Hello,

We run parcel flights between islands and offshore sites, and our own workshop builds and repairs the fleet. We want a new unmanned cargo aircraft: fixed wing, vertical take-off and landing, electric lift, and a fuel engine for cruise. We will build about 30 a year. Cost matters: we want a mid-priced working machine.

It carries one 13.6 kg parcel, up to 240 x 240 x 160 mm with a lifting ring on top, and releases it with nobody near. It should fly 400 km at 100 km/h or more, and hover for three minutes in all at full load without recharging. If one lift motor stops, it must still come down under control. We want it at 43.5 kg without fuel and cargo. Wing and cargo attachment must stand 3.8 g at take-off mass.

Our sites stock heavy fuel only, and their chargers serve 44.4 V batteries. The pads are clear to a width of 5.5 m. Between sites the aircraft travels in a van with 2.5 x 1.4 x 0.9 m of room for the body; nothing that comes off may be longer than 2.5 m.

It flies in rain and stands outside in it. Landings will sometimes be hard, and the damage should stop at something our crew can change on the pad. One key on the outside must cut both lift and engine, and be within reach of someone standing ahead of the rotors. The lift batteries must come out with one hand tool. It needs navigation lights and an ADS-B transponder.

Please tell us openly where you fall short.

Regards,
Fleet engineering

# The design

**What the aircraft has to lift**

The empty aircraft comes to an estimated 49.9 kg. With a 13.6 kg parcel and 8 litres of fuel (6.4 kg) it takes off at 70 kg, or 687 N. I size for that, not for the mass we were asked for. At 3.8 g the wing carries 2,610 N and the cargo hook 13.6 x 9.81 x 3.8 = 507 N.

**Eight rotors in four pairs**

Four single rotors would be simplest. But if one stops, balance demands that the opposite corner also stops, and the two rotors left turn the same way, so nothing balances their torque. Eight rotors side by side need four on each boom: 4 x 635 = 2,540 mm even before the tail, too long for the van. So I stack them in counter-rotating pairs at four corners.

The propellers are 635 mm. The rear discs pass 17 mm behind the rear legs; a 710 mm propeller would hit them. Each pair leans 6 degrees, its two rotors opposite ways, which gives yaw control.

A pair lifts 172 N. Its ideal power is 172 N x 14.9 m/s = 2.6 kW, so at 75% efficiency about 1.7 kW at each shaft, or 3.9 Nm at 4,200 rpm. The motors give 4 Nm continuously and 6.6 Nm at peak. They are direct-drive outrunners, with no gears to service. Peak thrust is about 86 x 6.6 / 3.9 = 146 N a rotor.

The booms are 45 x 1.5 mm 6061-T6 tube. A rear pair at peak puts 292 N at 567 mm from the saddle's face: 166 Nm, or 77 MPa in the plain tube and about 80 MPa where it is drilled, against a yield of 276 MPa.

**A wing that fits the van**

I use 5 m of the pad's width. A wing split in the middle gives halves of 2.5 m before any joiner is added. I put the seams at 575 mm, just outside the booms' centre lines. Each outer panel with its projecting joiner is then 2.23 m long, and booms, engine and fuselage stay on one centre wing.

The wing area is 1.33 m2. At 31 m/s and 70 kg the lift coefficient is 687 / (589 x 1.33) = 0.88.

At 3.8 g an outer panel lifts 933 N, centred 856 mm from the seam: 798 Nm. The 7075-T6 joiner, 30.9 mm outside and 22.2 mm inside, sees 375 MPa. The centre spar, 38.1 x 3.96 mm in the same alloy, sees about 1,285 Nm at the fuselage ribs, or 390 MPa. Yield is about 500 MPa. Neither has a cross hole: a 10 mm dowel 120 mm further aft takes the panel's twist, and the only lock screw goes into that.

Outboard, a milled fitting passes the bending into two tapered 7075 caps on a plywood web. At its last screws, 617 Nm puts about 270 MPa in the caps.

**Parcel, fuel and engine round one balance point**

What changes in flight sits near the wing: the tank on top of it, the parcel below. The lift packs in the nose balance the engine at the back. The balance point then moves only from about 138 to 115 mm behind the leading edge (estimate). It lies ahead of the rotors' centre at 172 mm, so the front rotors carry 54% of the weight.

The bay is 260 mm between its walls. The hook hangs on a 20 x 12 mm beam between the two wing rails; 507 N bends it to about 67 MPa at its screw holes, against 276 MPa. The parcel's ring rests on a seat concentric with the jaw's pivot, so its weight doesn't try to open the jaw. Release needs only friction torque, about 134 N x 0.2 x 13 mm = 0.35 Nm, against 1 Nm rated.

Two belly doors close the bay and carry no cargo. Each door's crank rests on a stop 8 degrees past dead centre, so the airflow doesn't load the servo.

**Cruise and control**

A 70 cc heavy-fuel flat twin drives a 500 mm pusher directly, on four rubber mounts behind a firewall. Drag is an estimated 60 N at 31 m/s. That takes 60 x 31 / 0.7 = 2.7 kW at the shaft. The engine gives 4 Nm x 733 rad/s = 2.9 kW continuously and 4 kW at peak, so the generator can draw its full 500 W only for short spells.

The tail is an inverted V between the boom ends. A level tail with a fin on each boom needs three moving surfaces; this one needs two, and ties the booms together just as a level one would.

If full dynamic pressure acted on a whole aileron, the hinge moment would be 589 x 1.043 x 0.058 x 0.029 = 1.0 Nm. Each surface has a servo of 1 Nm rated and 2.4 Nm peak, through a 1:1 parallelogram.

**Two power buses and one key**

Four 12-cell packs of 6.2 Ah feed two buses, one for the upper motors and one for the lower. Hover draws about 370 A, or 93 A a pack, so each pack has its own 4 AWG lead. They end at a shelf with fuses and contactors behind the packs, and from there the bus leads run through the centre wing into the booms. Outer wings and tail plug in as they slide on.

The arming key opens both contactors and disables the engine controller. It sits under the chin, about 360 mm behind the front edge of the rotor discs, in the open lane between them.

**Making thirty sets a year**

Carbon laminate would save mass, but every skin would need lay-up and curing. I form the skins from 1 mm polycarbonate and bond those of the wing to routed foam cores, which keep them from buckling. Hull and cover are 2 mm sheet. This asks for wing skins that part at the nose and trailing edge, and for 2 degrees of draft on the shells.

Frames are laser-cut plywood that slots together. The centre and tail spars and the booms are sawn tube; hardpoint ribs, clamps and leg sockets are milled aluminium. Small shaped or handed parts, such as pods, hinge ribs and tail fittings, are printed in nylon powder and need no tools. The tank is rotomoulded. Motors, controllers, servos, engine, packs, hook and avionics are bought, including the transponder and lamps.

**Assembly and service**

Frames, bay and doors are built first and bonded into the hull. The electrics follow, then the closed centre wing on four M6 bolts, the tank and the engine. The booms are fitted out on the bench and clamped under the wing. Tail and outer wings come next, propellers, packs and cover last.

For a battery change, five cover screws come out with one hex key; plugs and straps open by hand, and the packs lift straight out.

**Check against the brief**

- Empty mass 43.5 kg: missed, at an estimated 49.9 kg. This is the price of sheet, plywood and aluminium. Will you accept 6.4 kg more, plus what the changes below add, or shall I work out what carbon skins would save and cost?
- Parcel: it fits, with about 3 mm a side between the open doors, but only if the underside of the ring's bar lies 7 to 15 mm above the parcel. That is tight, and loading needs care. The hook's throat also takes a bar of 4 mm at most. Please tell us your ring's height and the thickness of its bar; outside these limits, the hook or the bay must change. Unattended release is to be tested. The open doors reach 80 mm below the top of a parcel on the pad; taking off without dragging it must be worked out.
- 3.8 g: met by calculation in spar, joiner, caps and hook beam; the screwed and bonded joints at the root fittings and wing rails are to be tested. The bought hook is rated for 60 kg, or 589 N.
- Speed: 112 km/h planned, to be tested. Climb is weak at full mass: with an estimated 87 N of thrust at the engine's peak power, (87 - 60) x 31 / 687 = 1.2 m/s.
- Range: 400 km takes 3.6 hours, which allows 2.2 litres an hour. To be tested.
- Hover: 24.8 Ah / 370 A = 4.0 minutes to empty, or 3.2 to the usual 80% discharge, against three. The current is an estimate, so this is to be tested; if it falls short, the packs must grow. The front motors need about 4.2 Nm, slightly over their continuous rating, so their heating must be calculated or larger ones fitted.
- One motor stopped: the other rotors can balance the weight within peak thrust. If a front one stops, the three left there need 0.54 x 687 / 3 = 124 N each, or 5.6 Nm against 4 Nm continuous; how long they bear that is to be calculated, then tested. Losing a whole bus is not covered: four rotors give about 584 N against 687 N. Each pack must get a bus of its own for two rotors at opposite corners, one upper and one lower so that they turn opposite ways, which leaves 6 x 146 = 876 N; the balance has to be worked out, and leads and contactors add mass.
- 44.4 V and heavy fuel: met.
- Pad: met in size, 5.01 m over the tip lamps. Landing within the 0.24 m left on each side is to be tested.
- Van: met. The body is 2.20 x 1.23 x 0.77 m with the propellers turned fore and aft, and an outer panel 2.23 m.
- Rain: the cover is sealed from wing to wing round the nose, and the hull drains. To be tested. The motors and speed controllers stand in the open, so rain-proof ones must be ordered.
- Hard landing: a leg bends before its socket and changes with one bolt. Whether the boom first turns in its clamps, or bends at the fin's cable holes, needs a sum and a test; if so, the leg must be made weaker.
- Stop key: missed. It is only about 0.25 m above the ground, so one has to crouch and reach in between the discs. It must move to an arm on the nose that ends ahead of the discs, at hand height for someone standing. How the thin hull can hold such an arm steady has to be worked out. The model below has neither this arm nor a bus for each pack yet, and can't be released before both are made.
- One-tool battery change: met.
- Transponder: met. Navigation lights: met. The lamps in the wing tips and the beacon at the tail would leave no white light facing aft, so the tail's apex has a white lamp at its back, on the beacon's supply. The left tip takes a red lamp and the right one a green; the parts list names one kind for both, so the colours must be given with the order.
- Thirty a year: the processes suit it. Cost: not costed; the parts must be priced before release.

design.py (build123d, millimetres) builds the pieces and their assembly, and ends with product, the parts list, where each made piece names the folder of its shop programs. Its other words: bodies: what moves as one, the first standing still; joins: how the copies of a body hold; joints: a tree, each at 0 in the pose drawn; stops: copies that meet at the end of a range; loops: pins that close a linkage; cables: drawn only; order: each copy with the way it comes from, and how far; show: about six seconds of the product at work; carries: the load of its use; yearly: how many are made in a year; spec: the ratings, loads, sizes and flows of such a product; drives: what moves each axis; tools: tool points with their payload; balances: it walks, flies, swims or balances. Part 1 of 6:

FILE: design.py
"""Hybrid VTOL cargo drone: eight lift rotors on two booms, a pusher engine, a 5 m wing and an inverted-V tail.

The nose points to -y and +x is the aircraft's left. Copies come in pairs, the left one first.
"""

import functools
import math
from bisect import bisect
from itertools import accumulate

from build123d import *


GLUE, EDGE_GLUE, SLIDING_GLUE = 0.1, 0.16, 0.2  # bond lines: on faces, between the edges of two skins, and round what slides into place
LEAD_IN = 1

# Fuselage
NOSE_Y, NOSE_Z, TAIL_Y, BELLY_Z = -560, 357, 330, 205
SEAM_SLOPE, COVER_SLOPE, SEAM_GAP = 10, 4, 0.8
SHELL = 2
# station from the nose, half width, depth or height from the parting plane, fullness (2 is an ellipse)
HULL_ROWS = [(0, 14, 15, 2.7), (4, 38, 40, 2.8), (14, 67, 70, 3), (35, 99, 101, 3.1), (70, 128, 128, 3.3), (125, 157, 156, 3.5),
             (250, 198, 196, 4), (370, 221, 230, 4.5), (480, 232, 258, 4.6), (570, 233, 282, 4.4), (650, 217, 302, 4.2),
             (715, 193, 306, 4), (790, 152, 258, 3.7), (850, 120, 206, 3.3), (900, 98, 168, 3), (925, 87, 149, 2.85)]
COVER_ROWS = [(0, 14, 6, 2.3), (4, 38, 14, 2.3), (14, 67, 26, 2.3), (35, 99, 43, 2.3), (70, 128, 64, 2.4), (125, 157, 95, 2.5),
              (250, 199, 148, 2.8), (370, 224, 175, 3), (480, 235, 192, 3.1), (570, 235, 200, 3.15), (660, 219, 193, 3.2),
              (750, 181, 160, 2.9), (830, 137, 116, 2.7), (892, 104, 74, 2.4), (915, 92, 58, 2.3)]
COVER_L, BELLY_R, DRAFT = 892, 22, 2

# Wing
SPAN, SEAM_X, WING_Z, INCIDENCE, DROOP = 5000, 575, 456, 4, 1
CHORD, TIP_CHORD, ROOT_THICK, TIP_THICK = 330, 165, 50, 22
CAMBER, CAMBER_AT, EDGE = 0.02, 0.4, 1.1  # the section, and half the trailing edge
PANEL = SPAN / 2 - SEAM_X
SKIN = 1
CORE_HOLE, CORE_PITCH, CORE_NOSE = 40, 48, 20  # lightening holes, small enough that the skin over them doesn't buckle
SPAR_Y, SPAR_Z, SPAR_D, SPAR_WALL = 120, 6.5, 38.1, 3.96  # 1 1/2 x 0.156 inch tube
STAY_Y, STAY_Z, STAY_D, STAY_WALL = 240, 4.6, 12.7, 1.2  # 1/2 inch x 18 SWG tube
SPAR_BORE, JOINER_D, JOINER_STOCK, JOINER_WALL = 31, 30.9, 31.75, 4.78  # a reamed bore, and a joiner ground from 1 1/4 x 0.188 inch tube
JOINER_IN, JOINER_OUT = 300, 222
DOWEL_D, DOWEL_IN, DOWEL_OUT, DOWEL_CHAMFER = 10, 60, 118, 1
LANE_Y, LANE_Z, LANE_D = 70, 4.5, 30  # cable way
CONNECTOR_D, CONNECTOR_NOSE, SOCKET_L, SEAM_PLUG_L, SEAM_PLUG_Y, TAIL_PLUG_Z = 12, 9, 24, 20, 78, -11  # at the wing seams and the boom ends
CENTRE_RIBS_X, ROOT_RIB_X, ROOT_RIB_T, BOOM_RIB_T = (70, 507), 124, 16, 20
PAD_Z, WING_BOLTS_Y, WING_BOLT_Z, ROOT_PAD, BOOM_PAD = 426, (35, 172), 456, 24, 30
ENTRY_X, ENTRY_W, ENTRY_DEPTH = 178, 56, 16  # cable notch in the leading edge
WEB_Y, WEB_T = (140, 214), 6  # at root and tip
CAP_W, CAP_T, CAP_TOP, CAP_BOTTOM = (30, 12), 2.5, (28.5, 12.8), (-15.5, -6.8)  # at root and tip
RIB_T, PRINTED_RIB_T, RIB_END = 4, 8, 305
BOX_FACE, BOX_RIBS, BOX_RIB_T, BOX_NOSE, BOX_L = 7, (50, 92, 134, 176, 224), 3, 14, 262  # root box
FITTING_W, EYES, EYE_L, EYE_WALL, EYE_TOP, WEB_FROM = 12, (8, 192), 24, 3.5, 28, 228  # root fitting
CAP_SCREWS = range(20, 210, 27)
FAIRING_W, FAIRING_T, FAIRING_GAP, FAIRING_Y = 14, 2, 1.5, (14, 318)
AILERON_FROM, AILERON_TO, HINGE_Y, HINGE_Z, AILERON_TRIM = 866, 1912, 272, 3.2, -3
ROOT_BLOCK_X = 247

# Control surfaces and their linkage
FLAP_CHORD, FLAP_R, FLAP_PLAY, COVE = 58, 7.5, 1.3, 10
FLAP_TUBE_D, LIGHT_WALL, END_RIB, HINGE_PIN_D, HINGE_PIN_L, HINGE_PIN_IN = 10, 1, 22, 5, 20, 12
BUSH_D, BUSH_L, BUSH_FLANGE = 7, 5, 11
FORK_X, FORK_T, FORK_H, FORK_PLAY = 20, 5, 16, 0.2  # middle hinge
HATCH_W, HATCH_L, HATCH_T, HATCH_Y, HATCH_RIB_X, HATCH_GAP = 104, 52, 1.2, -42, 48, 0.5  # y counts from the hinge
HORN_D, HORN_T, ARM, ARM_W, ARM_ANGLE, ROD = 12, 4, 26, 7, -67, 52
SERVO_L, SERVO_W, SERVO_DOWN, SERVO_UP, SERVO_AXIS = 35.5, 15, 24, 8.6, 7.5  # 15 mm servo case
SERVO_EARS, SERVO_EAR_T, SERVO_HOLES, ARM_TOP, ARM_T, ROD_T = 48, 2, 42.5, 14, 3, 4
AILERON_RANGE, RUDDER_RANGE, THROTTLE_RANGE, DOOR_RANGE = 20, 25, 80, 90

# Tail
TAIL_LE, APEX_Z, TAIL_SLOPE, TAIL_CHORD, TAIL_THICK = 1170, 758, 32, 200, 26
TAIL_FROM, TAIL_TO, TAIL_PLUG, TAIL_RIBS = 34, 620, 12, (175, 480)
TAIL_SPAR_Y, TAIL_SPAR_D, TAIL_SPAR_ENDS, TAIL_LANE_Y = 45, 16, (14, 670), 61
TAIL_CORE_Y = 30
TAIL_BOLT_Y, TAIL_BOLT_SEAT, APEX_SCREWS, APEX_SEAT = 1172, 26.5, (19, 29), 12
BUNG_L, BULKHEAD_T = 40, 8
# y, half width, bottom and top about the boom's axis
TAIL_FITTING_ROWS = [(1135, 25.5, -25.5, 25.5), (1152, 28.5, -29, 34), (1178, 30, -30, 42), (1235, 30, -30, 44), (1300, 27, -24, 42),
                     (1350, 21, -12, 38), (1373, 13, 2, 32), (1382, 4, 13, 22)]

# Booms, legs and rotors
BOOM_X, BOOM_Z, BOOM_D, BOOM_WALL, BOOM_END = 560, 390, 45, 1.5, 1200
SADDLES_Y, SADDLE_L, SADDLE_W, SADDLE_EAR, SADDLE_BOLT_X, SADDLE_SCREW_Y = (42, 268), 30, 74, 10, 31, 8
BOOM_INLETS_Y, BOOM_INLET_D = (128, 172), 24
PLUG_X, PLUG_W, PLUG_L, PLUG_H, PLUG_NOSE = 487, 36, 58, 42, (28, 38)
PIN_D, PIN_L, SADDLE_PIN_D, SADDLE_PIN_L = 4, 8, 3, 10  # they give each part its station and angle on the boom
LEGS_Y, LEG_L, LEG_W, LEG_WALL, LEG_DROP, LEG_BOLT = (-100, 495), 40, 20, 1.5, 28, 60
LEG_RING_D, LEG_SPIGOT, LEG_PLAY = 51, 52, 0.15
FOOT_D, FOOT_H = 68, 12
FIN_Y, FIN_L, FIN_W, FIN_H = 398, 72, 30, 90
ROTORS_Y, CANT, ROTOR_D = (-505, 850), 6, 635
CLAMP_FROM, CLAMP_L, CLAMP_W, CLAMP_FACE, PINCH_X, LUG = 44, 40, 52, 31, 35, 9
PLATE_T, PLATE_SCREW_X, POST_Y, POST_L, POST_W, POST_RING, POST_SCREW_Y = 4, 18, -68, 36, 14, 12, -48
MOTOR_D, MOTOR_H, MOTOR_CIRCLE, HUB_CIRCLE, HUB_T, PILOT_D = 81, 46, 35, 23, 10, 10  # 7215 outrunner
POD_X, POD_WALL, POD_SCREW_Z, POD_BOSS_Y, POD_BOSS_Z = 4, 2, 26, 104, 38
# y from the rotor axis, half width, half height, corner radius, middle
POD_ROWS = [(-78, 4.5, 66, 3, 4), (-72, 12, 71, 6, 4), (-58, 25, 73, 8, 4.5), (-35, 40, 74, 9, 5.5), (0, 48, 74, 9, 6), (42, 47, 74, 10, 6),
            (84, 44, 63, 16, 5), (106, 38, 52, 21, 4), (126, 31, 38, 24, 1.5), (140, 27, 28, 24, 0)]
ESC_Y, ESC_L, ESC_H, ESC_BACK, ESC_SEAT, ESC_SCREW, HOUSING_PIN_Y = 214, 78, 42, 24, 30, (44.5, 14), 152
# y from the rotor axis, half width, half height, corner radius
HOUSING_ROWS = [(140.5, 31, 29, 20), (156, 36, 31, 12), (180, 37, 31, 9), (250, 37, 31, 9), (266, 33, 29, 15), (282, 24.6, 24.6, 24)]
# radius, chord, thickness, blade angle
LIFT_BLADE = [(8, 22, 8, 0), (22, 25, 8, 8), (45, 38, 7, 20), (78, 56, 6, 22), (112, 62, 5, 21), (170, 54, 4, 16), (240, 40, 3, 12),
              (292, 27, 2, 10), (310, 18, 1.5, 9.5), (ROTOR_D / 2, 7, 1, 9.5)]
# blade direction from +x as the rotors stand, and their sense seen from above (1 counter-clockwise)
ROTORS = {"front left upper": (55, -1), "front left lower": (162, 1), "rear left upper": (136, 1), "rear left lower": (36, -1),
          "front right upper": (25, 1), "front right lower": (133, -1), "rear right upper": (134, -1), "rear right lower": (29, 1)}

# Inside the fuselage
FRAME_T, NOSE_FRAME_Y, BAY_FROM, BAY_TO, BAY_X, BAY_WALL = 6, -350, -130, 190, 130, 4
NOSE_FRAME_TOP, TABS_Z, TAB_L = 380, (250, 380), 40
RAIL, RAIL_SCREWS_Y, SHELF_SCREW_Y, LID_SCREW_Y, CROSS_BAR_T, CROSS_BAR_H = 12, (-118, 5, 135), -74, -98, 8, 20
HOOK_Y, HOOK, HOOK_SCREW_X, HOOK_RANGE, BEAM_W, BEAM_SCREW_Y = 50, (70, 26, 36), 26, 60, 20, 5.5
JAW_Z, JAW_R, JAW_W, JAW_T, THROAT_W = 17, 10, 5, 6, 8  # the jaw's pivot over the hook's mouth, and its seat round the pivot
GUARD_Y, GUARD_T, GUARD_X, GUARD_Z, GUARD_BOSSES = -103, 2.5, 110, (212, 298), ((20, 228), (100, 290))
FLOOR_Z, FLOOR_X, FLOOR_T, FLOOR_TONGUE = 250, 122, 4, 60
PACK, PACKS_X, PACK_Y, PACK_STRAPS_Y, STRAP_W, STRAP_T = (48, 180, 85), (28, 78), -252, (-295, -230), 25, 1
PACK_PLUG, PACK_SOCKET, PACK_PLUG_Y, PACK_PAD = (20, 42, 28), (14, 34, 12), 66, (2, 170, 75)
PACK_POLES_Y = {"plus": -10, "minus": 10}  # from the middle of the keyed plug: plus is the front contact on all four packs
DECK_Z, DECK_TAB, NOSE_LANE = 320, (138, 24), (134, -412, 16)  # the shelves ahead of the packs and beside them
DAMPERS, DAMPER, DAMPER_STUD, TRAY_T = [(side * x, y) for x, y in ((111, -372), (70, -480)) for side in (1, -1)], 10, 12, 2
SHELF_X, SHELF_YS, SHELF_T, LID_WALL, LID_H = 190, (-153, -63), 3, 1.5, 68
BOARD, BOARD_AT, BOARD_HOLES, BOARD_LIFT = (156, 76, 1.6), (145, -220), (148, 68), 10
BOARD_PLUGS = {"feed": (60, 31), "coil": (-60, 31), "switches": (-44, 31), "engine": (-28, 31), "backup": (-63, -30), "autopilot": (-39, -31), "boom": (-11, -31),
               "servos": (6, -30), "door": (19, -31), "hook": (32, -31), "large unit": (45, -31), "small unit": (55, -31)}
POWER_Y, CONTACTOR_X, STUD_PITCH, POST_H, BAR_STUDS_X, BAR_T = -116, 159, 28, 40, (30, 58), 3
FUSE_PITCH, BRANCH_PITCH, FUSE_T, STUD_D, STUD_L, LID_SLOT = 51, 34, 1.5, 8, 20, 9
LUG_T, LUG_END, LUG_D, BRANCH_LUG_T, BRANCH_LUG_END, BRANCH_LUG_D = 2.5, 32, 10, 1.2, 22, 5.5
SHELF_LANE, BAY_LANE, FRONT_LANE = (142, -82, 12), (148, 330), (172, 375)
ECU, ECU_Z, BACKUP, BACKUP_X = (110, 60, 26), 285, (70, 35, 22), 138
HEAVY_LEAD, LIFT_LEAD = 8, 5.2  # 4 and 8 AWG silicone wire
DOOR_HINGE, DOOR_T, DOOR_GAP, KNUCKLE_D, LEAF, LEAF_T, LEAF_SCREWS_Y = (127.5, 205.5), 3, 3, 5, 20, 1, (-80, 40, 160)
DOOR_PIN, DOOR_HORN_T, DOOR_HORN_H = (-28, 12), 8, 10  # the link's pin from the hinge
OVER_CENTRE, DOOR_SERVO_TILT, STOP_AT, STOP_D, STOP_L = 8, 35, 18, 10, 15  # shut, the crank lies past dead centre on its stop
TANK_WALL, TANK_R, TANK_STRAPS_Y, CRADLE_X, CRADLE_Y, CHOCK_FROM = 3, 12, (8, 65), 70, (-10, 88), 235
# y, floor, half width, top, fullness; it holds 8 litres
TANK_ROWS = [(-60, 486, 198, 582, 2.4), (-15, 486, 191, 588, 2.6), (80, 486, 191, 588, 2.6), (120, 486, 181, 582, 2.4), (190, 473, 151, 557, 2.2),
             (265, 459, 113, 520, 2.1)]
PORT_Z, OUTLET_X, VENT_X, FILLER_X, BOSS_D, BOSS_FLANGE = 484, -52, -25, 38, 16, (24, 3)
VENT_DROP_Y, FILLER_DROP_Y, BELLY_FITTINGS, VENT_MAST_L = 302, 309, (72, 209), 35
CRADLE_W, CHOCK_LIP, GROOVE_R, GROOVE_DEPTH = 36, 6, 20, 4
GROMMET_D, GROMMET_WALL, GROMMET_LIP, GROMMET_BARB = 16, 1.5, 2, 0.7
PANEL_Y, PANEL_Z, PANEL_WINDOW, PANEL_WALL, SWITCH_X = -462, 262, (70, 36), 2.5, 17  # under the chin, too low for someone standing ahead of the rotors: the stop key must still move
DRAINS_Y, DRAIN_D = (-143, 201), 4

# Fittings on the fuselage
CAMERA_Y, CAMERA_L, CAMERA_W, CAMERA_Z, CAMERA_TOP = -392, 72, 33, 207, 290
PITOT_X, PITOT_Y, PITOT_Z, MAST_L, MAST_W, PROBE_Y, PROBE_D, PROBE_L, PROBE_HELD = -88, -364, 178, 16, 8, -378, 5, 70, 20
NOSE_SCREWS_Z = (264, 280)
LATCH_STATIONS, LATCH_W, LATCH_RISE, REAR_LATCH_Y, REAR_LATCH_Z = (178, 350), 22, 17, 304, 468
SEAL_W, SEAL_H, SEAL_SUNK, SEAL_TO = 5, 6, 0.5, 566  # the cover's seal lies just inside the hull's face, and ends at the wing

# Engine
ENGINE_Z, FIREWALL_Y, FIREWALL_T, FIREWALL_HALF, MOUNT_X, MOUNT_Z, MOUNT_D = 378, 331, 3, 99, 55, 32, 20
STRUT_T, STRUT_WEB, ENGINE_PLATE_T, ENGINE_CIRCLE = 12, 7, 4, 64
CYLINDER_Y, CYLINDER_W, HEAD_X, THROTTLE_Y, THROTTLE_Z, THROTTLE_SERVO_X = 105, 62, 112, 150, 47, 31.5
HUB_Y, PUSHER_D, PUSHER_T, PUSHER_CIRCLE, PUSHER_ANGLE = 222, 500, 16, 29, 5
PUSHER_BLADE = [(10, 28, 13, 0), (28, 30, 13, 14), (55, 38, 10, 36), (100, 46, 7, 37.5), (160, 42, 5, 25.5), (215, 29, 3, 19.5), (242, 18, 2, 17.5),
                (PUSHER_D / 2, 7, 1, 17)]
PUMP_AT = (-50, 452)

PITCH = {3: 0.5, 4: 0.7, 5: 0.8, 6: 1, 8: 1.25, 10: 1, 12: 1}  # M10 and M12 are fine threads
CLEAR = {3: 3.4, 4: 4.5, 5: 5.5, 6: 6.6, 8: 8.5}
PILOT = 2.3  # for 2.9 tapping screws
CORNER_R, PAD_R = 5.2, 3.2  # milled inside corners
LEFT, RIGHT, AFT, AHEAD, UP, DOWN = (1, 0, 0), (-1, 0, 0), (0, 1, 0), (0, -1, 0), (0, 0, 1), (0, 0, -1)
ON_BASE = (Align.CENTER, Align.CENTER, Align.MIN)
HANGING = (Align.CENTER, Align.CENTER, Align.MAX)
HERE, FLIP = Location(), Rot(180, 0, 0)


def way(place, *direction):
    """A direction of a placed piece, in the aircraft's frame."""
    return list((place * Pos(*direction)).position - place.position)


def spot(place, *point):
    return list((place * Pos(*point)).position)


def toward(at, axis):
    """The place whose z runs along axis from the point at."""
    return Location(Plane(tuple(at), z_dir=tuple(axis)))


def across(place, own="x"):
    """The same place on the other side, for a piece that is symmetric along its own x, y or z."""
    plane = Plane(place)
    at, x, z = (Vector(-v.X, v.Y, v.Z) for v in (plane.origin, plane.x_dir, plane.z_dir))
    return Location(Plane(at, -x if own == "x" else x, -z if own == "z" else z))


def pair(*places, own="x"):
    return [*places, *(across(place, own) for place in places)]


def polar(radius, angle):
    return radius * math.cos(math.radians(angle)), radius * math.sin(math.radians(angle))


def even(rows, count):
    """Rows at even steps, on curves that pass through the given ones and never overshoot them."""
    steps = [math.hypot(b[0] - a[0], max(abs(v - u) for u, v in zip(a[1:3], b[1:3]))) for a, b in zip(rows, rows[1:])]
    rates = [[(v - u) / h for u, v in zip(a, b)] for a, b, h in zip(rows, rows[1:], steps)]
    slopes = [rates[0], *([2 * p * q / (p + q) if p * q > 0 else 0 for p, q in zip(a, b)] for a, b in zip(rates, rates[1:])), rates[-1]]
    out = []
    for i in range(count):
        s, k = i * sum(steps) / (count - 1), 0
        while k < len(steps) - 1 and s > steps[k]:
            s, k = s - steps[k], k + 1
        t, h = s / steps[k], steps[k]
        out.append([(1 + 2 * t) * (1 - t) ** 2 * a + t * (1 - t) ** 2 * h * p + t * t * (3 - 2 * t) * b + t * t * (t - 1) * h * q
                    for a, b, p, q in zip(rows[k], rows[k + 1], slopes[k], slopes[k + 1])])
    return out


def arch(y, half, high, power, lean=0.0, skirt=0.0):
    """A half section across y that stands on z = 0 and leans in by the slope lean; its sides run on down by skirt."""
    turns = [k * math.pi / 400 for k in range(401)]
    rise = [math.sin(t) ** (2 / power) if 0 < k < 400 else 0 for k, t in enumerate(turns)]
    lean = min(lean * high, 0.6 * half)
    fine = [Vector((half - lean * r) * math.copysign(abs(math.cos(t)) ** (2 / power), math.cos(t)), y, high * r) for t, r in zip(turns, rise)]
    run = [0, *accumulate((b - a).length for a, b in zip(fine, fine[1:]))]
    spots = [(bisect(run, s := run[-1] * k / 12) - 1, s) for k in range(1, 12)]
    points = [fine[0], *(fine[i] + (fine[i + 1] - fine[i]) * ((s - run[i]) / (run[i + 1] - run[i])) for i, s in spots), fine[-1]]
    ends = [Vector(-lean, 0, sign * high).normalized() * (run[-1] / 12) for sign in (1, -1)]
    feet = [Vector(sign * (half + skirt * lean / high), y, -skirt) for sign in (-1, 1) if skirt]
    corners = [fine[-1], *feet, fine[0]]
    return Wire([Edge.make_spline(points, ends, parameters=list(range(13)), scale=False), *map(Edge.make_line, corners, corners[1:])])


def half_body(rows, wall=0.0):
    """A smooth half body along y over z = 0; with a wall, the room inside it, which runs on past the rim."""
    rows, sections = even(rows, 30), []
    for k, (y, half, high, power) in enumerate(rows):
        run, spread, climb = (v - u for u, v in zip(rows[max(k - 1, 0)][:3], rows[min(k + 1, len(rows) - 1)][:3]))
        flare = math.hypot(run, spread)
        shift = wall * spread / flare
        half += (shift * spread - wall * flare) / run
        high += (shift * climb - wall * math.hypot(run, climb)) / run
        shoulder = 2 ** (-1 / power)  # the room is a little fuller, which keeps the wall even at the shoulders
        power += wall * (math.sqrt(2) - 1 / shoulder) * power ** 2 * math.hypot(half, high) / (2 * math.log(2) * half * high)
        sections.append(arch(y + shift, half, high, power, math.tan(math.radians(DRAFT)) * min(flare / run, 4), 2 * wall))
    return Solid.make_loft(sections)


def rounded(y, corners, radius):
    """A section across y through corners (x, z), all rounded."""
    face = Face(Wire.make_polygon([(x, y, z) for x, z in corners]))
    return face.fillet_2d(radius, face.vertices())


def rounded_box(y, half, high, radius, middle=0.0, slope=0.0):
    return rounded(y, [(middle + sx * half, sz * (high - sx * half * slope)) for sx, sz in ((-1, -1), (1, -1), (1, 1), (-1, 1))], radius)


def foil(chord, thick, camber, side, inset=0.0, lead=0.0):
    """Points (y, z) along the upper (side 1) or lower (-1) face of an aerofoil, inset from its outside."""
    def point(u):
        bow = (2 * CAMBER_AT * u - u * u) / CAMBER_AT ** 2 if u < CAMBER_AT else (1 - u) * (1 + u - 2 * CAMBER_AT) / (1 - CAMBER_AT) ** 2
        half = 5 * (0.2969 * math.sqrt(u) - 0.126 * u - 0.3516 * u ** 2 + 0.2843 * u ** 3 - 0.1036 * u ** 4)  # NACA four-digit section
        return Vector(lead + u * chord, camber * chord * bow + side * (thick * half + EDGE * u))

    points = [(lead + inset, 0)]
    for k in range(1, 16):
        u = 1 - math.cos(k * math.pi / 32)
        along = (point(u + 1e-5) - point(u - 1e-5)).normalized()
        points.append((point(u).X + side * inset * along.Y, point(u).Y - side * inset * along.X))
    return [*points, (lead + chord, side * (EDGE - inset))]


def curve(points, x=0.0):
    return Edge.make_spline([(x, y, z) for y, z in points], parameters=list(range(len(points))))


def closed(*edges):
    """The face within edges, each joined to the next by a line where they do not meet."""
    links = [Edge.make_line(a @ 1, b @ 0) for a, b in zip(edges, (*edges[1:], edges[0])) if ((a @ 1) - (b @ 0)).length > 1e-6]
    return Face(Wire([*edges, *links]))


def taper(ends, station):
    return ends[0] + (ends[1] - ends[0]) * station / PANEL


def wing_foil(station):
    """The wing's faces at a station along the outer panel; the centre wing is station 0 all along."""
    chord = taper((CHORD, TIP_CHORD), station)
    return functools.partial(foil, chord, taper((ROOT_THICK, TIP_THICK), station), CAMBER, lead=CHORD - chord)


tail_foil = functools.partial(foil, TAIL_CHORD, TAIL_THICK, 0)


def full_section(faces, inset=0.0, x=0.0):
    return closed(curve(faces(1, inset), x), curve(faces(-1, inset)[::-1], x))


def skin_section(faces, side, x=0.0):
    """Upper and lower skin are bonded to each other at the nose and along the trailing edge."""
    outside, inside = ([(inset + faces(side)[0][0], side * EDGE_GLUE / 2), *faces(side, inset)[1:]] for inset in (0, SKIN))
    return closed(curve(outside, x), curve(inside[::-1], x))


def rib_section(faces, end, x=0.0):
    """What the skins leave for a rib, as far aft as end."""
    return full_section(faces, SKIN + GLUE, x).split(Plane.XZ.offset(-end))


def hole(at, along, d, depth):
    return {"at": list(at), "along": list(along), "d": d, "depth": depth}


def tapped(at, along, size, depth):
    return {**hole(at, along, round(size - PITCH[size], 1), depth + 3 * PITCH[size]), "tap": size, "tap_depth": depth}


def reamed(at, along, d, depth):
    return {**hole(at, along, round(d - (0.3 if d > 10 else 0.1), 1), depth), "ream": d}


def bores(holes):
    """The solids that drilled, tapped and countersunk holes take away; threads stand at their major diameter."""
    def mouth(h):
        return Plane(tuple(h["at"]), z_dir=tuple(h["along"]))

    sizes = [(h, h.get("ream", h["d"]), h["depth"]) for h in holes] + [(h, h["tap"], h["tap_depth"]) for h in holes if "tap" in h]
    sunk = [Solid.make_cone(h["countersink"] / 2, 0, h["countersink"] / 2, mouth(h)) for h in holes if "countersink" in h]
    return [*(Solid.make_cylinder(d / 2, depth, mouth(h)) for h, d, depth in sizes), *sunk]


def lead_ins(d, *mouths):
    """The chamfers of a bore, at each (point, way into the bore)."""
    return [Solid.make_cone(d / 2 + LEAD_IN, d / 2 - LEAD_IN, 2 * LEAD_IN, Plane(tuple(at), z_dir=tuple(along))) for at, along in mouths]


def cut(*tools):
    """Takes each solid away from the piece being built."""
    for tool in tools:
        add(tool, mode=Mode.SUBTRACT)


def threads(holes):
    return [{"male": False, "d": h["tap"], "pitch": PITCH[h["tap"]], "from": h["at"],
             "to": [a + b * h["tap_depth"] for a, b in zip(h["at"], h["along"])]} for h in holes if "tap" in h]


def block(xs, ys, zs):
    return Solid.make_box(*(abs(b - a) for a, b in (xs, ys, zs)), Plane((min(xs), min(ys), min(zs))))


def rod(at, along, d, length):
    return Solid.make_cylinder(d / 2, length, Plane(tuple(at), z_dir=tuple(along)))


def upright(corners, high=ROOT_THICK):
    """A prism over corners (x, y) that reaches as far below z = 0 as above."""
    return Solid.extrude(Face(Wire.make_polygon([(x, y, -high) for x, y in corners])), (0, 0, 2 * high))


def circle_of(d, count=4, start=45):
    return [polar(d / 2, start + k * 360 / count) for k in range(count)]


# Frames of reference
WING = Pos(0, 0, WING_Z) * Rot(-INCIDENCE, 0, 0)
OUTER = WING * Pos(SEAM_X, 0, 0) * Rot(0, DROOP, 0)
TAIL = Pos(0, TAIL_LE, APEX_Z) * Rot(0, TAIL_SLOPE, 0)
SEAM = Pos(0, NOSE_Y, NOSE_Z) * Rot(SEAM_SLOPE, 0, 0)
COVER = Pos(0, NOSE_Y, NOSE_Z) * Rot(COVER_SLOPE, 0, 0)
ENGINE = Pos(0, FIREWALL_Y + FIREWALL_T + MOUNT_D + ENGINE_PLATE_T, ENGINE_Z)
AILERON_MID, TAIL_MID = (AILERON_FROM + AILERON_TO) / 2, (TAIL_FROM + TAIL_TO) / 2
AILERON_L, RUDDER_L = AILERON_TO - AILERON_FROM - 2 * FLAP_PLAY, TAIL_TO - TAIL_FROM - 2 * FLAP_PLAY
TAIL_HINGE_Y = TAIL_CHORD - FLAP_CHORD
SERVO_SEAT = HORN_T / 2 - ARM_TOP  # the servo's ears from the middle of the horn
SERVO_MID = SERVO_L / 2 - SERVO_AXIS
SERVO_SCREWS = (SERVO_MID - SERVO_HOLES / 2, SERVO_MID + SERVO_HOLES / 2)
FLAP_SERVO = Location(Plane((SERVO_SEAT, -ROD, 0), AFT, LEFT))


# ---------------------------------------------------------------- Centre wing

CENTRE_HALF = SEAM_X - 0.5
PLUG_SCREWS_Y = (LANE_Y - 24, LANE_Y + 24)
ON_SPAR, ON_STAY = Pos(*spot(WING, 0, SPAR_Y, SPAR_Z)), Pos(*spot(WING, 0, STAY_Y, STAY_Z))
LOCK_SEAT = STAY_D / 2 + 1.5
# middle x, y and size of each window in the centre skins
ENTRY_WINDOWS = [(side * ENTRY_X, 0, ENTRY_W, 2 * ENTRY_DEPTH) for side in (1, -1)]
HOSE_WINDOWS = [(VENT_X, VENT_DROP_Y + 1, 20, 14), (FILLER_X, FILLER_DROP_Y, 18, 12)]
UPPER_WINDOWS = [*ENTRY_WINDOWS, *HOSE_WINDOWS, *[(side * ROOT_RIB_X, y - 1, 14, 16) for side in (1, -1) for y in WING_BOLTS_Y],
                 *[(side * BOOM_X, STAY_Y - 1, 11, 11) for side in (1, -1)]]
LOWER_WINDOWS = [*ENTRY_WINDOWS, *HOSE_WINDOWS, *[(side * ROOT_RIB_X, y + 1.5, ROOT_RIB_T + 1, ROOT_PAD + 8) for side in (1, -1) for y in WING_BOLTS_Y],
                 *[(side * BOOM_X, y + 1.5, BOOM_RIB_T + 1, BOOM_PAD + 8) for side in (1, -1) for y in SADDLES_Y],
                 *[(side * PLUG_X, LANE_Y, PLUG_W + 2, PLUG_L + 2) for side in (1, -1)]]
WINDOW_R = 2


def routed(windows):
    with BuildPart() as cutters:
        with BuildSketch():
            for x, y, long, wide in windows:
                with Locations((x, y)):
                    RectangleRounded(long, wide, WINDOW_R)
        extrude(amount=ROOT_THICK, both=True)
    return cutters.part


def centre_skin(side, windows):
    with BuildPart() as skin:
        extrude(skin_section(wing_foil(0), side, -CENTRE_HALF), amount=2 * CENTRE_HALF, dir=LEFT)
        cut(routed(windows))
    return skin.part


def make_centre_upper_skin():
    return centre_skin(1, UPPER_WINDOWS)


def make_centre_lower_skin():
    return centre_skin(-1, LOWER_WINDOWS)


def tube(d, wall, start, end, holes=()):
    with BuildPart() as piece:
        with BuildSketch(Plane.YZ.offset(start)):
            Circle(d / 2)
            Circle(d / 2 - wall, mode=Mode.SUBTRACT)
        extrude(amount=end - start)
        cut(*bores(holes))
    return piece.part


SPAR_HOLES = [{**reamed((side * CENTRE_HALF, 0, 0), (-side, 0, 0), SPAR_BORE, JOINER_IN + 5), "countersink": SPAR_BORE + 2 * LEAD_IN} for side in (1, -1)]
# The lock screw goes into the dowel, so that spar and joiner, which carry the bending, have no cross hole
STAY_HOLES = [hole((side * BOOM_X, 0, STAY_D / 2), DOWN, CLEAR[4], 4) for side in (1, -1)]
DOWEL_HOLES = [tapped((BOOM_X - SEAM_X, 0, DOWEL_D / 2), DOWN, 4, DOWEL_D + 1.5)]


def make_centre_spar():
    return tube(SPAR_D, SPAR_WALL, -CENTRE_HALF, CENTRE_HALF, SPAR_HOLES)


def make_rear_tube():
    return tube(STAY_D, STAY_WALL, -CENTRE_HALF, CENTRE_HALF, STAY_HOLES)


def make_joiner():
    with BuildPart() as joiner:
        add(rod((-JOINER_IN, 0, 0), LEFT, JOINER_D, JOINER_IN + JOINER_OUT))
        chamfer(joiner.edges().filter_by(GeomType.CIRCLE), LEAD_IN)
        cut(rod((-JOINER_IN, 0, 0), LEFT, JOINER_STOCK - 2 * JOINER_WALL, JOINER_IN + JOINER_OUT))
    return joiner.part


def make_dowel():
    with BuildPart() as dowel:
        add(rod((-DOWEL_IN, 0, 0), LEFT, DOWEL_D, DOWEL_IN + DOWEL_OUT))
        chamfer(dowel.edges().filter_by(GeomType.CIRCLE), DOWEL_CHAMFER)
        cut(*bores(DOWEL_HOLES))
    return dowel.part


TUBE_HOLES = [(SPAR_Y, SPAR_Z, SPAR_D + 2 * GLUE), (STAY_Y, STAY_Z, STAY_D + 2 * GLUE), (212, 5.5, 24)]


def make_centre_rib():
    with BuildPart() as rib:
        extrude(rib_section(wing_foil(0), RIB_END, -RIB_T / 2), amount=RIB_T, dir=LEFT)
        with BuildSketch(Plane.YZ):
            for y, z, d in (*TUBE_HOLES, (LANE_Y, LANE_Z, LANE_D), (170, 6, 30), *((y, LANE_Z, RIB_T) for y in PLUG_SCREWS_Y)):
                with Locations((y, z)):
                    Circle(d / 2)
        extrude(amount=RIB_T, both=True, mode=Mode.SUBTRACT)
    return rib.part


def hardpoint(thick, pads_y, pad, holes, pockets):
    """A metal rib as it stands in the aircraft, with level pads that reach through the lower skin."""
    with BuildPart() as rib:
        extrude(WING * rib_section(wing_foil(0), RIB_END, -thick / 2), amount=thick, dir=LEFT)
        add([block((-thick / 2, thick / 2), (y - pad / 2, y + pad / 2), (PAD_Z, spot(WING, 0, y, 0)[2])) for y in pads_y])
        roots = [e for e in rib.edges() if abs(e.center().X) < 1 and e.center().Z > PAD_Z + 1]
        fillet([e for e in roots if any(abs(abs(e.center().Y - y) - pad / 2) < 0.01 for y in pads_y)], PAD_R)
        cut(*[WING * rod((-thick, y, z), LEFT, d, 2 * thick) for y, z, d in (*TUBE_HOLES, *pockets)], *bores(holes))
    return rib.part


ROOT_RIB_HOLES = [h for y in WING_BOLTS_Y for h in (hole((0, y, WING_BOLT_Z + 26), DOWN, CLEAR[6], 60), hole((0, y, WING_BOLT_Z + 26), DOWN, 11, 26))]
BOOM_RIB_HOLES = [*[tapped((0, y + side * SADDLE_SCREW_Y, PAD_Z), UP, 5, 10) for y in SADDLES_Y for side in (1, -1)],
                  *[hole(spot(ON_STAY, 0, 0, LOCK_SEAT + 9), DOWN, d, depth) for d, depth in ((CLEAR[4], 14), (10, 9))]]


def make_root_rib():
    return hardpoint(ROOT_RIB_T, WING_BOLTS_Y, ROOT_PAD, ROOT_RIB_HOLES, [(LANE_Y, LANE_Z, LANE_D + 4)])


def make_boom_rib():
    return hardpoint(BOOM_RIB_T, SADDLES_Y, BOOM_PAD, BOOM_RIB_HOLES, [(SEAM_PLUG_Y, LANE_Z, CONNECTOR_D + 2 * GLUE), (46, 6, 22), (170, 6, 34)])


# stations, front and back of each core, and the groove under it: middle y, width and top
CENTRE_CORES = {"nose": ((ENTRY_X + ENTRY_W / 2 + 16, PLUG_X - PLUG_W / 2 - 4), (-1, SPAR_Y - SPAR_D / 2 - 0.5), (LANE_Y, LANE_D, LANE_Z + LANE_D / 2)),
                "rear": ((ROOT_RIB_X + ROOT_RIB_T / 2 + 1, CENTRE_RIBS_X[-1] - RIB_T / 2 - 1), (SPAR_Y + SPAR_D / 2 + 0.5, RIB_END),
                         (STAY_Y, STAY_D + 1.3, STAY_Z + STAY_D / 2 + 0.5))}


def straight_core(faces, stations, ys):
    """Rigid foam that fills the room between two skins, which are bonded to it all over."""
    half = (stations[1] - stations[0]) / 2
    with BuildPart() as core:
        extrude(full_section(faces, SKIN + GLUE), amount=half, both=True, dir=LEFT)
        add(block((-half - 1, half + 1), ys, (-ROOT_THICK, ROOT_THICK)), mode=Mode.INTERSECT)
    return core.part


def core_stations(start, end):
    count = int((end - start) // CORE_PITCH)
    return [(start + end) / 2 + (k - (count - 1) / 2) * CORE_PITCH for k in range(count)]


def centre_core_holes(which):
    (start, end), (front, _), (y, wide, _) = CENTRE_CORES[which]
    return [(s - (start + end) / 2, row) for s in core_stations(start, end) for row in core_stations(front, y - wide / 2 + 3) if which == "rear"]


def lightening(centres):
    return [rod((x, y, -ROOT_THICK), UP, CORE_HOLE, 2 * ROOT_THICK) for x, y in centres]


def centre_core(which):
    stations, ys, (y, wide, top) = CENTRE_CORES[which]
    with BuildPart() as core:
        add(straight_core(wing_foil(0), stations, ys))
        cut(block((-SEAM_X, SEAM_X), (y - wide / 2, y + wide / 2), (-ROOT_THICK, top)), *lightening(centre_core_holes(which)))
    return core.part


def make_centre_nose_core():
    return centre_core("nose")


def make_centre_rear_core():
    return centre_core("rear")


def make_root_block():
    with BuildPart() as piece:
        with Locations((0, 1, 0)):
            Box(22, 26, 26)
        fillet(piece.edges(), 7)
        extrude(Pos(0, 0, -GLUE / 2) * full_section(wing_foil(0), -2 * GLUE, -20), amount=40, dir=LEFT, mode=Mode.SUBTRACT)
    return piece.part


# ---------------------------------------------------------------- Outer wing

SEAM_PLAY = 1
WEB_SWEEP = math.degrees(math.atan((WEB_Y[1] - WEB_Y[0]) / PANEL))
HINGE_RIB_AT, SERVO_RIB_AT = AILERON_FROM - PRINTED_RIB_T / 2, AILERON_MID - HATCH_RIB_X
HATCH_RIB_AT = AILERON_MID + HATCH_RIB_X
REAR_SPAR_T = 3
REAR_SPAR_Y = HINGE_Y - COVE - REAR_SPAR_T
WEB_HOLE_AT, TIP_LAMP_Y, TIP_LAMP_Z, LEAD_Y = SERVO_RIB_AT - 30, 190, 2, 14 - ROD  # LEAD_Y: a servo's socket from the hinge
HATCH_WINDOW = (HATCH_W + 2 * HATCH_GAP, HATCH_L + 2 * HATCH_GAP)
HATCH_SCREWS = [(sx * HATCH_RIB_X, sy * (HATCH_L / 2 - 5)) for sx in (-1, 1) for sy in (1, -1)]
AILERON_WINDOWS = [(AILERON_MID, HINGE_Y - COVE + FLAP_CHORD, AILERON_TO - AILERON_FROM, 2 * FLAP_CHORD)]
SERVO_WINDOWS = [*AILERON_WINDOWS, (AILERON_MID, HINGE_Y + HATCH_Y, *HATCH_WINDOW)]


def outer_skin(side, windows, hand):
    with BuildPart() as skin:
        loft([skin_section(wing_foil(station), side, station) for station in (SEAM_PLAY, PANEL)], ruled=True)
        cut(routed(windows))
        if hand < 0:
            mirror(about=Plane.YZ, mode=Mode.REPLACE)
    return skin.part


def make_left_upper_skin():
    return outer_skin(1, AILERON_WINDOWS, 1)


def make_left_lower_skin():
    return outer_skin(-1, SERVO_WINDOWS, 1)


def make_right_upper_skin():
    return outer_skin(1, AILERON_WINDOWS, -1)


def make_right_lower_skin():
    return outer_skin(-1, SERVO_WINDOWS, -1)


def web_middle(station):
    return (taper(CAP_TOP, station) + taper(CAP_BOTTOM, station)) / 2


def cap_edge(station, side):
    """The y just ahead of the caps (side -1) or just behind them (1)."""
    return taper(WEB_Y, station) + side * (taper(CAP_W, station) / 2 + 0.4)


def wing_rib(station, thick, end):
    """A rib that butts on the back of the spar's web, with a notch above and below for the caps."""
    outboard, reach = station + thick / 2, (-thick, thick)
    with BuildPart() as rib:
        extrude(rib_section(wing_foil(outboard), end, -thick / 2), amount=thick, dir=LEFT)
        cut(block(reach, (0, cap_edge(station, 1)), (taper(CAP_TOP, outboard) - CAP_T - 0.05, ROOT_THICK)),
            block(reach, (0, cap_edge(station, 1)), (-ROOT_THICK, taper(CAP_BOTTOM, outboard) + CAP_T + 0.05)),
            block(reach, (0, taper(WEB_Y, outboard) + WEB_T / 2 + 0.05), (-ROOT_THICK, ROOT_THICK)))
    return rib.part


# stations of each core, and the y of its back if it lies behind the spar
CORE_JOINT = 560
OUTER_CORES = {"nose": ((BOX_L + 0.5, AILERON_TO - 40), None), "rear": ((BOX_L + 0.5, CORE_JOINT - 0.5), RIB_END),
               "middle": ((CORE_JOINT + 0.5, AILERON_FROM - PRINTED_RIB_T - 0.5), RIB_END),
               "aileron": ((AILERON_FROM + 0.5, WEB_HOLE_AT - 16), REAR_SPAR_Y - 0.5), "tip": ((HATCH_RIB_AT + PRINTED_RIB_T / 2 + 0.5, AILERON_TO - 0.5), REAR_SPAR_Y - 0.5)}


def core_plan(which):
    """The corners of an outer core seen from above: along its front, then back along its back."""
    stations, back = OUTER_CORES[which]
    return [*((s, cap_edge(s, 1) if back else taper((0, CHORD - TIP_CHORD), s) - 1) for s in stations), *((s, back or cap_edge(s, -1)) for s in stations[::-1])]


def outer_core_holes(which):
    """Rows along the spar, as many as the core's width takes."""
    stations, back = OUTER_CORES[which]
    side, centres = 1 if back else -1, []
    for s in core_stations(*stations):
        width = side * ((back or taper((0, CHORD - TIP_CHORD), s)) - cap_edge(s, side))
        centres += [(s, cap_edge(s, side) + side * (4 + (row + 0.5) * CORE_PITCH)) for row in range(int((width - CORE_NOSE) // CORE_PITCH))]
    return centres


@functools.cache
def panel_room():
    return Solid.make_loft([full_section(wing_foil(station), SKIN + GLUE, station).outer_wire() for station in (SEAM_PLAY, PANEL)], ruled=True)


def outer_core(which, hand):
    """It keeps the skins from buckling and backs their seam at the nose; the leads lie between it and the web."""
    with BuildPart() as core:
        add(panel_room())
        add(upright(core_plan(which)), mode=Mode.INTERSECT)
        cut(*lightening(outer_core_holes(which)))
        if hand < 0:
            mirror(about=Plane.YZ, mode=Mode.REPLACE)
    return core.part


def make_left_nose_core():
    return outer_core("nose", 1)


def make_right_nose_core():
    return outer_core("nose", -1)


def make_left_rear_core():
    return outer_core("rear", 1)


def make_right_rear_core():
    return outer_core("rear", -1)


def make_left_middle_core():
    return outer_core("middle", 1)


def make_right_middle_core():
    return outer_core("middle", -1)


def make_left_aileron_core():
    return outer_core("aileron", 1)


def make_right_aileron_core():
    return outer_core("aileron", -1)


def make_left_tip_core():
    return outer_core("tip", 1)


def make_right_tip_core():
    return outer_core("tip", -1)


def along_cap(heights, inward):
    """A cap's place; its z points out of the wing."""
    along = Vector(PANEL, WEB_Y[1] - WEB_Y[0], heights[1] - heights[0])
    return Location(Plane((0, WEB_Y[0], heights[0] + inward * CAP_T / 2), along, along.cross(Vector(AFT)) * -inward))

ALONG_WEB, ALONG_CAPS = Pos(0, WEB_Y[0], 0) * Rot(0, 0, WEB_SWEEP), [along_cap(CAP_TOP, -1), along_cap(CAP_BOTTOM, 1)]
LEVEL = Rot(0, -DROOP, 0)  # joiner, dowel and plug stay level in the drooping panel
CAP_SEAT, CAP_RELIEF = -CAP_T / 2 - GLUE, CAP_W[0] / 2 + 0.5
SPAR_CAP_HOLES = [{**hole((s, 0, CAP_T / 2), DOWN, CLEAR[3], CAP_T + 2), "countersink": 6.8} for s in CAP_SCREWS]
FITTING_HOLES = [*[tapped(spot(cap, s, 0, CAP_SEAT), way(cap, *DOWN), 3, 9) for cap in ALONG_CAPS for s in CAP_SCREWS],
                 *[hole((s + CAP_SCREWS.step / 2, WEB_Y[0] + FITTING_W + 2, web_middle(s)), AHEAD, 18, 2 * FITTING_W) for s in CAP_SCREWS[1:6]],
                 *[reamed(spot(LEVEL, s, SPAR_Y, SPAR_Z), way(LEVEL, *along), SPAR_BORE, 2 * EYE_L) for s, along in ((EYES[0] - 1, LEFT), (EYES[1] + EYE_L + 7, RIGHT))]]


def beside_web(station, offset):
    return station, taper(WEB_Y, station) + offset


def fitting_blank():
    """A bar between the caps, with two eyes for the joiner and a tongue that laps the web."""
    half, front, lap, (inner, outer) = FITTING_W / 2, SPAR_Y - SPAR_BORE / 2 - EYE_WALL, -WEB_T / 2 - GLUE, EYES
    hollow = [beside_web(inner + EYE_L, -half), beside_web(outer, -half), beside_web(outer + EYE_L, -half), beside_web(JOINER_OUT, lap)]
    with BuildPart() as blank:
        with BuildSketch(Plane.XY.offset(-ROOT_THICK)) as outline:
            Polygon((inner, front), (inner + EYE_L, front), *hollow[:2], (outer, front), (outer + EYE_L, front), hollow[2], beside_web(BOX_L, -half), beside_web(BOX_L, lap),
                    hollow[3], beside_web(JOINER_OUT, half), beside_web(inner, half), align=None)
            fillet([v for v in outline.vertices() if any(math.dist((v.X, v.Y), corner) < 0.01 for corner in hollow)], CORNER_R)
        extrude(amount=ROOT_THICK + EYE_TOP)
        top, bottom = ALONG_CAPS
        cut(*[top * block(xs, ys, (CAP_SEAT, 10)) for xs, ys in (((0, 2 * BOX_L), (-CAP_RELIEF, CAP_RELIEF)), ((0, outer / 2), (-CHORD, CHORD)))],
            bottom * block((0, 2 * BOX_L), (-CHORD, CHORD), (CAP_SEAT, ROOT_THICK)))
    return blank.part


def root_fitting(hand):
    """Takes the wing's bending from both caps, which are screwed and bonded to it, into the joiner."""
    with BuildPart() as fitting:
        add(fitting_blank())
        cut(*bores(FITTING_HOLES))
        if hand < 0:
            mirror(about=Plane.YZ, mode=Mode.REPLACE)
    return fitting.part


def make_left_root_fitting():
    return root_fitting(1)


def make_right_root_fitting():
    return root_fitting(-1)


BOX_LANE = (SEAM_PLUG_Y, LANE_Z, 22)


def root_box(hand):
    """Close ribs round the root fitting, tied by a nose beam and by the dowel's sleeve."""
    def level(y, z, d, length=BOX_L + 10):
        return LEVEL * rod((-5, y, z), LEFT, d, length)

    faces = [BOX_FACE, *(s + side * BOX_RIB_T / 2 for s in BOX_RIBS for side in (-1, 1)), BOX_L - BOX_RIB_T]
    sleeves = [level(STAY_Y, STAY_Z, DOWEL_D + 5), level(SEAM_PLUG_Y, LANE_Z, CONNECTOR_D + 6, SEAM_PLUG_L)]
    ends = (BOX_FACE, BOX_L + 1)
    with BuildPart() as box:
        add(panel_room())
        add(block((0, BOX_L), (0, RIB_END), (-ROOT_THICK, ROOT_THICK)), mode=Mode.INTERSECT)
        for bay in zip(faces[::2], faces[1::2]):
            cut(upright([*((s, taper((BOX_NOSE, CHORD - TIP_CHORD + BOX_NOSE), s)) for s in bay), *((s, CHORD) for s in bay[::-1])]) - sleeves)
        cut(upright([*((s, SPAR_Y - 2) for s in ends), *(beside_web(s, FITTING_W / 2 + GLUE) for s in ends[::-1])]))
        cut(*[cap * block((BOX_FACE + 1, BOX_L + 5), (-CAP_RELIEF, CAP_RELIEF), (CAP_SEAT, 20)) for cap in ALONG_CAPS])
        cut(level(SPAR_Y, SPAR_Z, JOINER_D + 2 * SLIDING_GLUE, JOINER_OUT + 10), level(STAY_Y, STAY_Z, DOWEL_D + 2 * SLIDING_GLUE),
            level(SEAM_PLUG_Y, LANE_Z, CONNECTOR_D + 2 * GLUE, 2 * SEAM_PLUG_L))
        cut(rod((SEAM_PLUG_L + 10, *BOX_LANE[:2]), LEFT, BOX_LANE[2], BOX_L), *[rod((0, y, z), LEFT, d, BOX_L) for y, z, d in ((180, 6, 24), (212, 5.5, 22))])
        if hand < 0:
            mirror(about=Plane.YZ, mode=Mode.REPLACE)
    return box.part


def make_left_root_box():
    return root_box(1)


def make_right_root_box():
    return root_box(-1)


def make_hinge_rib():
    with BuildPart() as rib:
        add(wing_rib(HINGE_RIB_AT, PRINTED_RIB_T, RIB_END))
        cut(*[rod((-PRINTED_RIB_T, y, z), LEFT, d, 2 * PRINTED_RIB_T) for y, z, d in ((HINGE_Y, HINGE_Z, BUSH_D + 2 * GLUE), (208, 5, 20), (238, 4, 16))])
    return rib.part


def servo_cutters(depth, pilot=PILOT):
    """The window and the screw holes for a servo whose ears lie on z = 0."""
    window = block((SERVO_MID - SERVO_L / 2 - 0.25, SERVO_MID + SERVO_L / 2 + 0.25), (-SERVO_W / 2 - 0.25, SERVO_W / 2 + 0.25), (-depth, 1))
    return [window, *(rod((x, 0, 1), DOWN, pilot, depth + 1) for x in SERVO_SCREWS)]


def room_at(faces, y):
    """Bottom and top of the room between the skins at y."""
    box = full_section(faces, SKIN + GLUE).intersect(Edge.make_line((0, y, -ROOT_THICK), (0, y, ROOT_THICK))).edges()[0].bounding_box()
    return box.min.Z, box.max.Z


def hatch_seat(faces, hinge_y):
    """The place of a hatch's inner face."""
    front, back = (Vector(0, y, room_at(faces, y)[0] + GLUE) for y in (hinge_y + HATCH_Y + side * HATCH_L / 2 for side in (-1, 1)))
    return Location(Plane((front + back) / 2, LEFT, Vector(LEFT).cross(back - front)))


WING_HATCH, TAIL_HATCH = hatch_seat(wing_foil(HATCH_RIB_AT + PRINTED_RIB_T / 2), HINGE_Y), hatch_seat(tail_foil, TAIL_HINGE_Y)


def hatch_cutters(seat):
    """The flat and the screw holes for a hatch on a rib's underside."""
    flat = block((-PRINTED_RIB_T, PRINTED_RIB_T), (-HATCH_L / 2 - 1, HATCH_L / 2 + 1), (-5, 0))
    return [seat * tool for tool in (flat, *(rod((0, y, 0), UP, PILOT, 7) for _, y in HATCH_SCREWS[:2]))]


def lead_hole(hinge_y, hinge_z):
    """Lets a servo's plug through its rib."""
    return rod((-PRINTED_RIB_T, hinge_y + LEAD_Y, hinge_z), LEFT, 12, 2 * PRINTED_RIB_T)


def servo_hatch(seat, hinge_y, hinge_z, hand):
    """The servo is screwed to its hatch on the bench, and comes out with it."""
    hinge, inside, half = Pos(0, hinge_y, hinge_z), HATCH_RIB_X - PRINTED_RIB_T / 2 - 1, HATCH_L / 2 - 1
    ys, floor, top = (HATCH_Y - half, HATCH_Y + half), -SERVO_W / 2 - 0.3, 5
    with BuildPart() as hatch:
        add([hinge * block((-inside, inside), ys, (-ROOT_THICK, floor)), hinge * block((SERVO_SEAT - PRINTED_RIB_T, SERVO_SEAT), ys, (floor, top))])
        add([hinge * block((-inside, SERVO_SEAT), (y, y + way_in * 4), (floor, top)) for y, way_in in zip(ys, (1, -1))])
        cut(seat * block((-HATCH_W, HATCH_W), (-HATCH_L, HATCH_L), (-2 * ROOT_THICK, 0)))
        with BuildSketch(Plane(seat)):
            RectangleRounded(HATCH_W, HATCH_L, WINDOW_R)
            with Locations(*HATCH_SCREWS):
                Circle(CLEAR[3] / 2, mode=Mode.SUBTRACT)
        extrude(amount=-HATCH_T)
        cut(*[hinge * FLAP_SERVO * tool for tool in servo_cutters(PRINTED_RIB_T + 2)])
        cut(hinge * routed([(0, 8.5 - ROD, ARM_T + 5, ARM + 3)]))
        if hand < 0:
            mirror(about=Plane.YZ, mode=Mode.REPLACE)
    return hatch.part


def make_left_wing_hatch():
    return servo_hatch(WING_HATCH, HINGE_Y, HINGE_Z, 1)


def make_right_wing_hatch():
    return servo_hatch(WING_HATCH, HINGE_Y, HINGE_Z, -1)


def make_left_tail_hatch():
    return servo_hatch(TAIL_HATCH, TAIL_HINGE_Y, 0, 1)


def make_right_tail_hatch():
    return servo_hatch(TAIL_HATCH, TAIL_HINGE_Y, 0, -1)


def make_wing_servo_rib():
    with BuildPart() as rib:
        add(wing_rib(SERVO_RIB_AT, PRINTED_RIB_T, REAR_SPAR_Y - GLUE))
        cut(lead_hole(HINGE_Y, HINGE_Z), *hatch_cutters(WING_HATCH))
    return rib.part


def make_wing_hatch_rib():
    with BuildPart() as rib:
        add(wing_rib(HATCH_RIB_AT, PRINTED_RIB_T, REAR_SPAR_Y - GLUE))
        cut(*hatch_cutters(WING_HATCH))
    return rib.part


def make_tip_rib():
    thick = PANEL - AILERON_TO
    with BuildPart() as rib:
        extrude(rib_section(wing_foil(PANEL), RIB_END + 10, -thick / 2), amount=thick, dir=LEFT)
        cut(*[rod((-thick, y, z), LEFT, d, 2 * thick) for y, z, d in ((HINGE_Y, HINGE_Z, BUSH_D + 2 * GLUE), (TIP_LAMP_Y, TIP_LAMP_Z, 8))])
    return rib.part


def make_spar_web():
    stretch, ends = 1 / math.cos(math.radians(WEB_SWEEP)), (WEB_FROM, AILERON_TO - 0.4)
    with BuildPart() as web:
        with BuildSketch(Plane.XZ):
            Polygon(*[(s * stretch, taper(CAP_BOTTOM, s) + CAP_T + GLUE) for s in ends],
                    *[(s * stretch, taper(CAP_TOP, s) - CAP_T - GLUE) for s in ends[::-1]], align=None)
            with Locations((WEB_HOLE_AT * stretch, web_middle(WEB_HOLE_AT))):
                SlotOverall(24, 8, mode=Mode.SUBTRACT)
        extrude(amount=WEB_T / 2, both=True)
    return web.part


def cap_blank():
    with BuildPart() as cap:
        with BuildSketch():
            Polygon(*[(s, side * taper(CAP_W, s) / 2) for s, side in ((EYES[0] + 1, -1), (AILERON_TO, -1), (AILERON_TO, 1), (EYES[0] + 1, 1))], align=None)
        extrude(amount=CAP_T / 2, both=True)
    return cap.part


def make_spar_cap():
    with BuildPart() as cap:
        add(cap_blank())
        cut(*bores(SPAR_CAP_HOLES))
    return cap.part


def make_rear_spar():
    stations = (AILERON_FROM + GLUE, AILERON_MID, AILERON_TO - GLUE)
    rooms = [room_at(wing_foil(station), HINGE_Y - COVE) for station in stations]
    with BuildPart() as spar:
        with BuildSketch(Plane.XZ):
            with BuildLine():
                lower, upper = (ThreePointArc(*[(station, room[k]) for station, room in zip(stations, rooms)]) for k in (0, 1))
                Line(lower @ 0, upper @ 0)
                Line(lower @ 1, upper @ 1)
            make_face()
        extrude(amount=REAR_SPAR_T / 2, both=True)
    return spar.part


# ---------------------------------------------------------------- Ailerons and ruddervators

HORN_Y = polar(ARM, ARM_ANGLE)[0]
FLAP_SKIN_HOLES = [hole((0, HORN_Y, FLAP_R + 1), DOWN, HORN_D, FLAP_R + 1)]
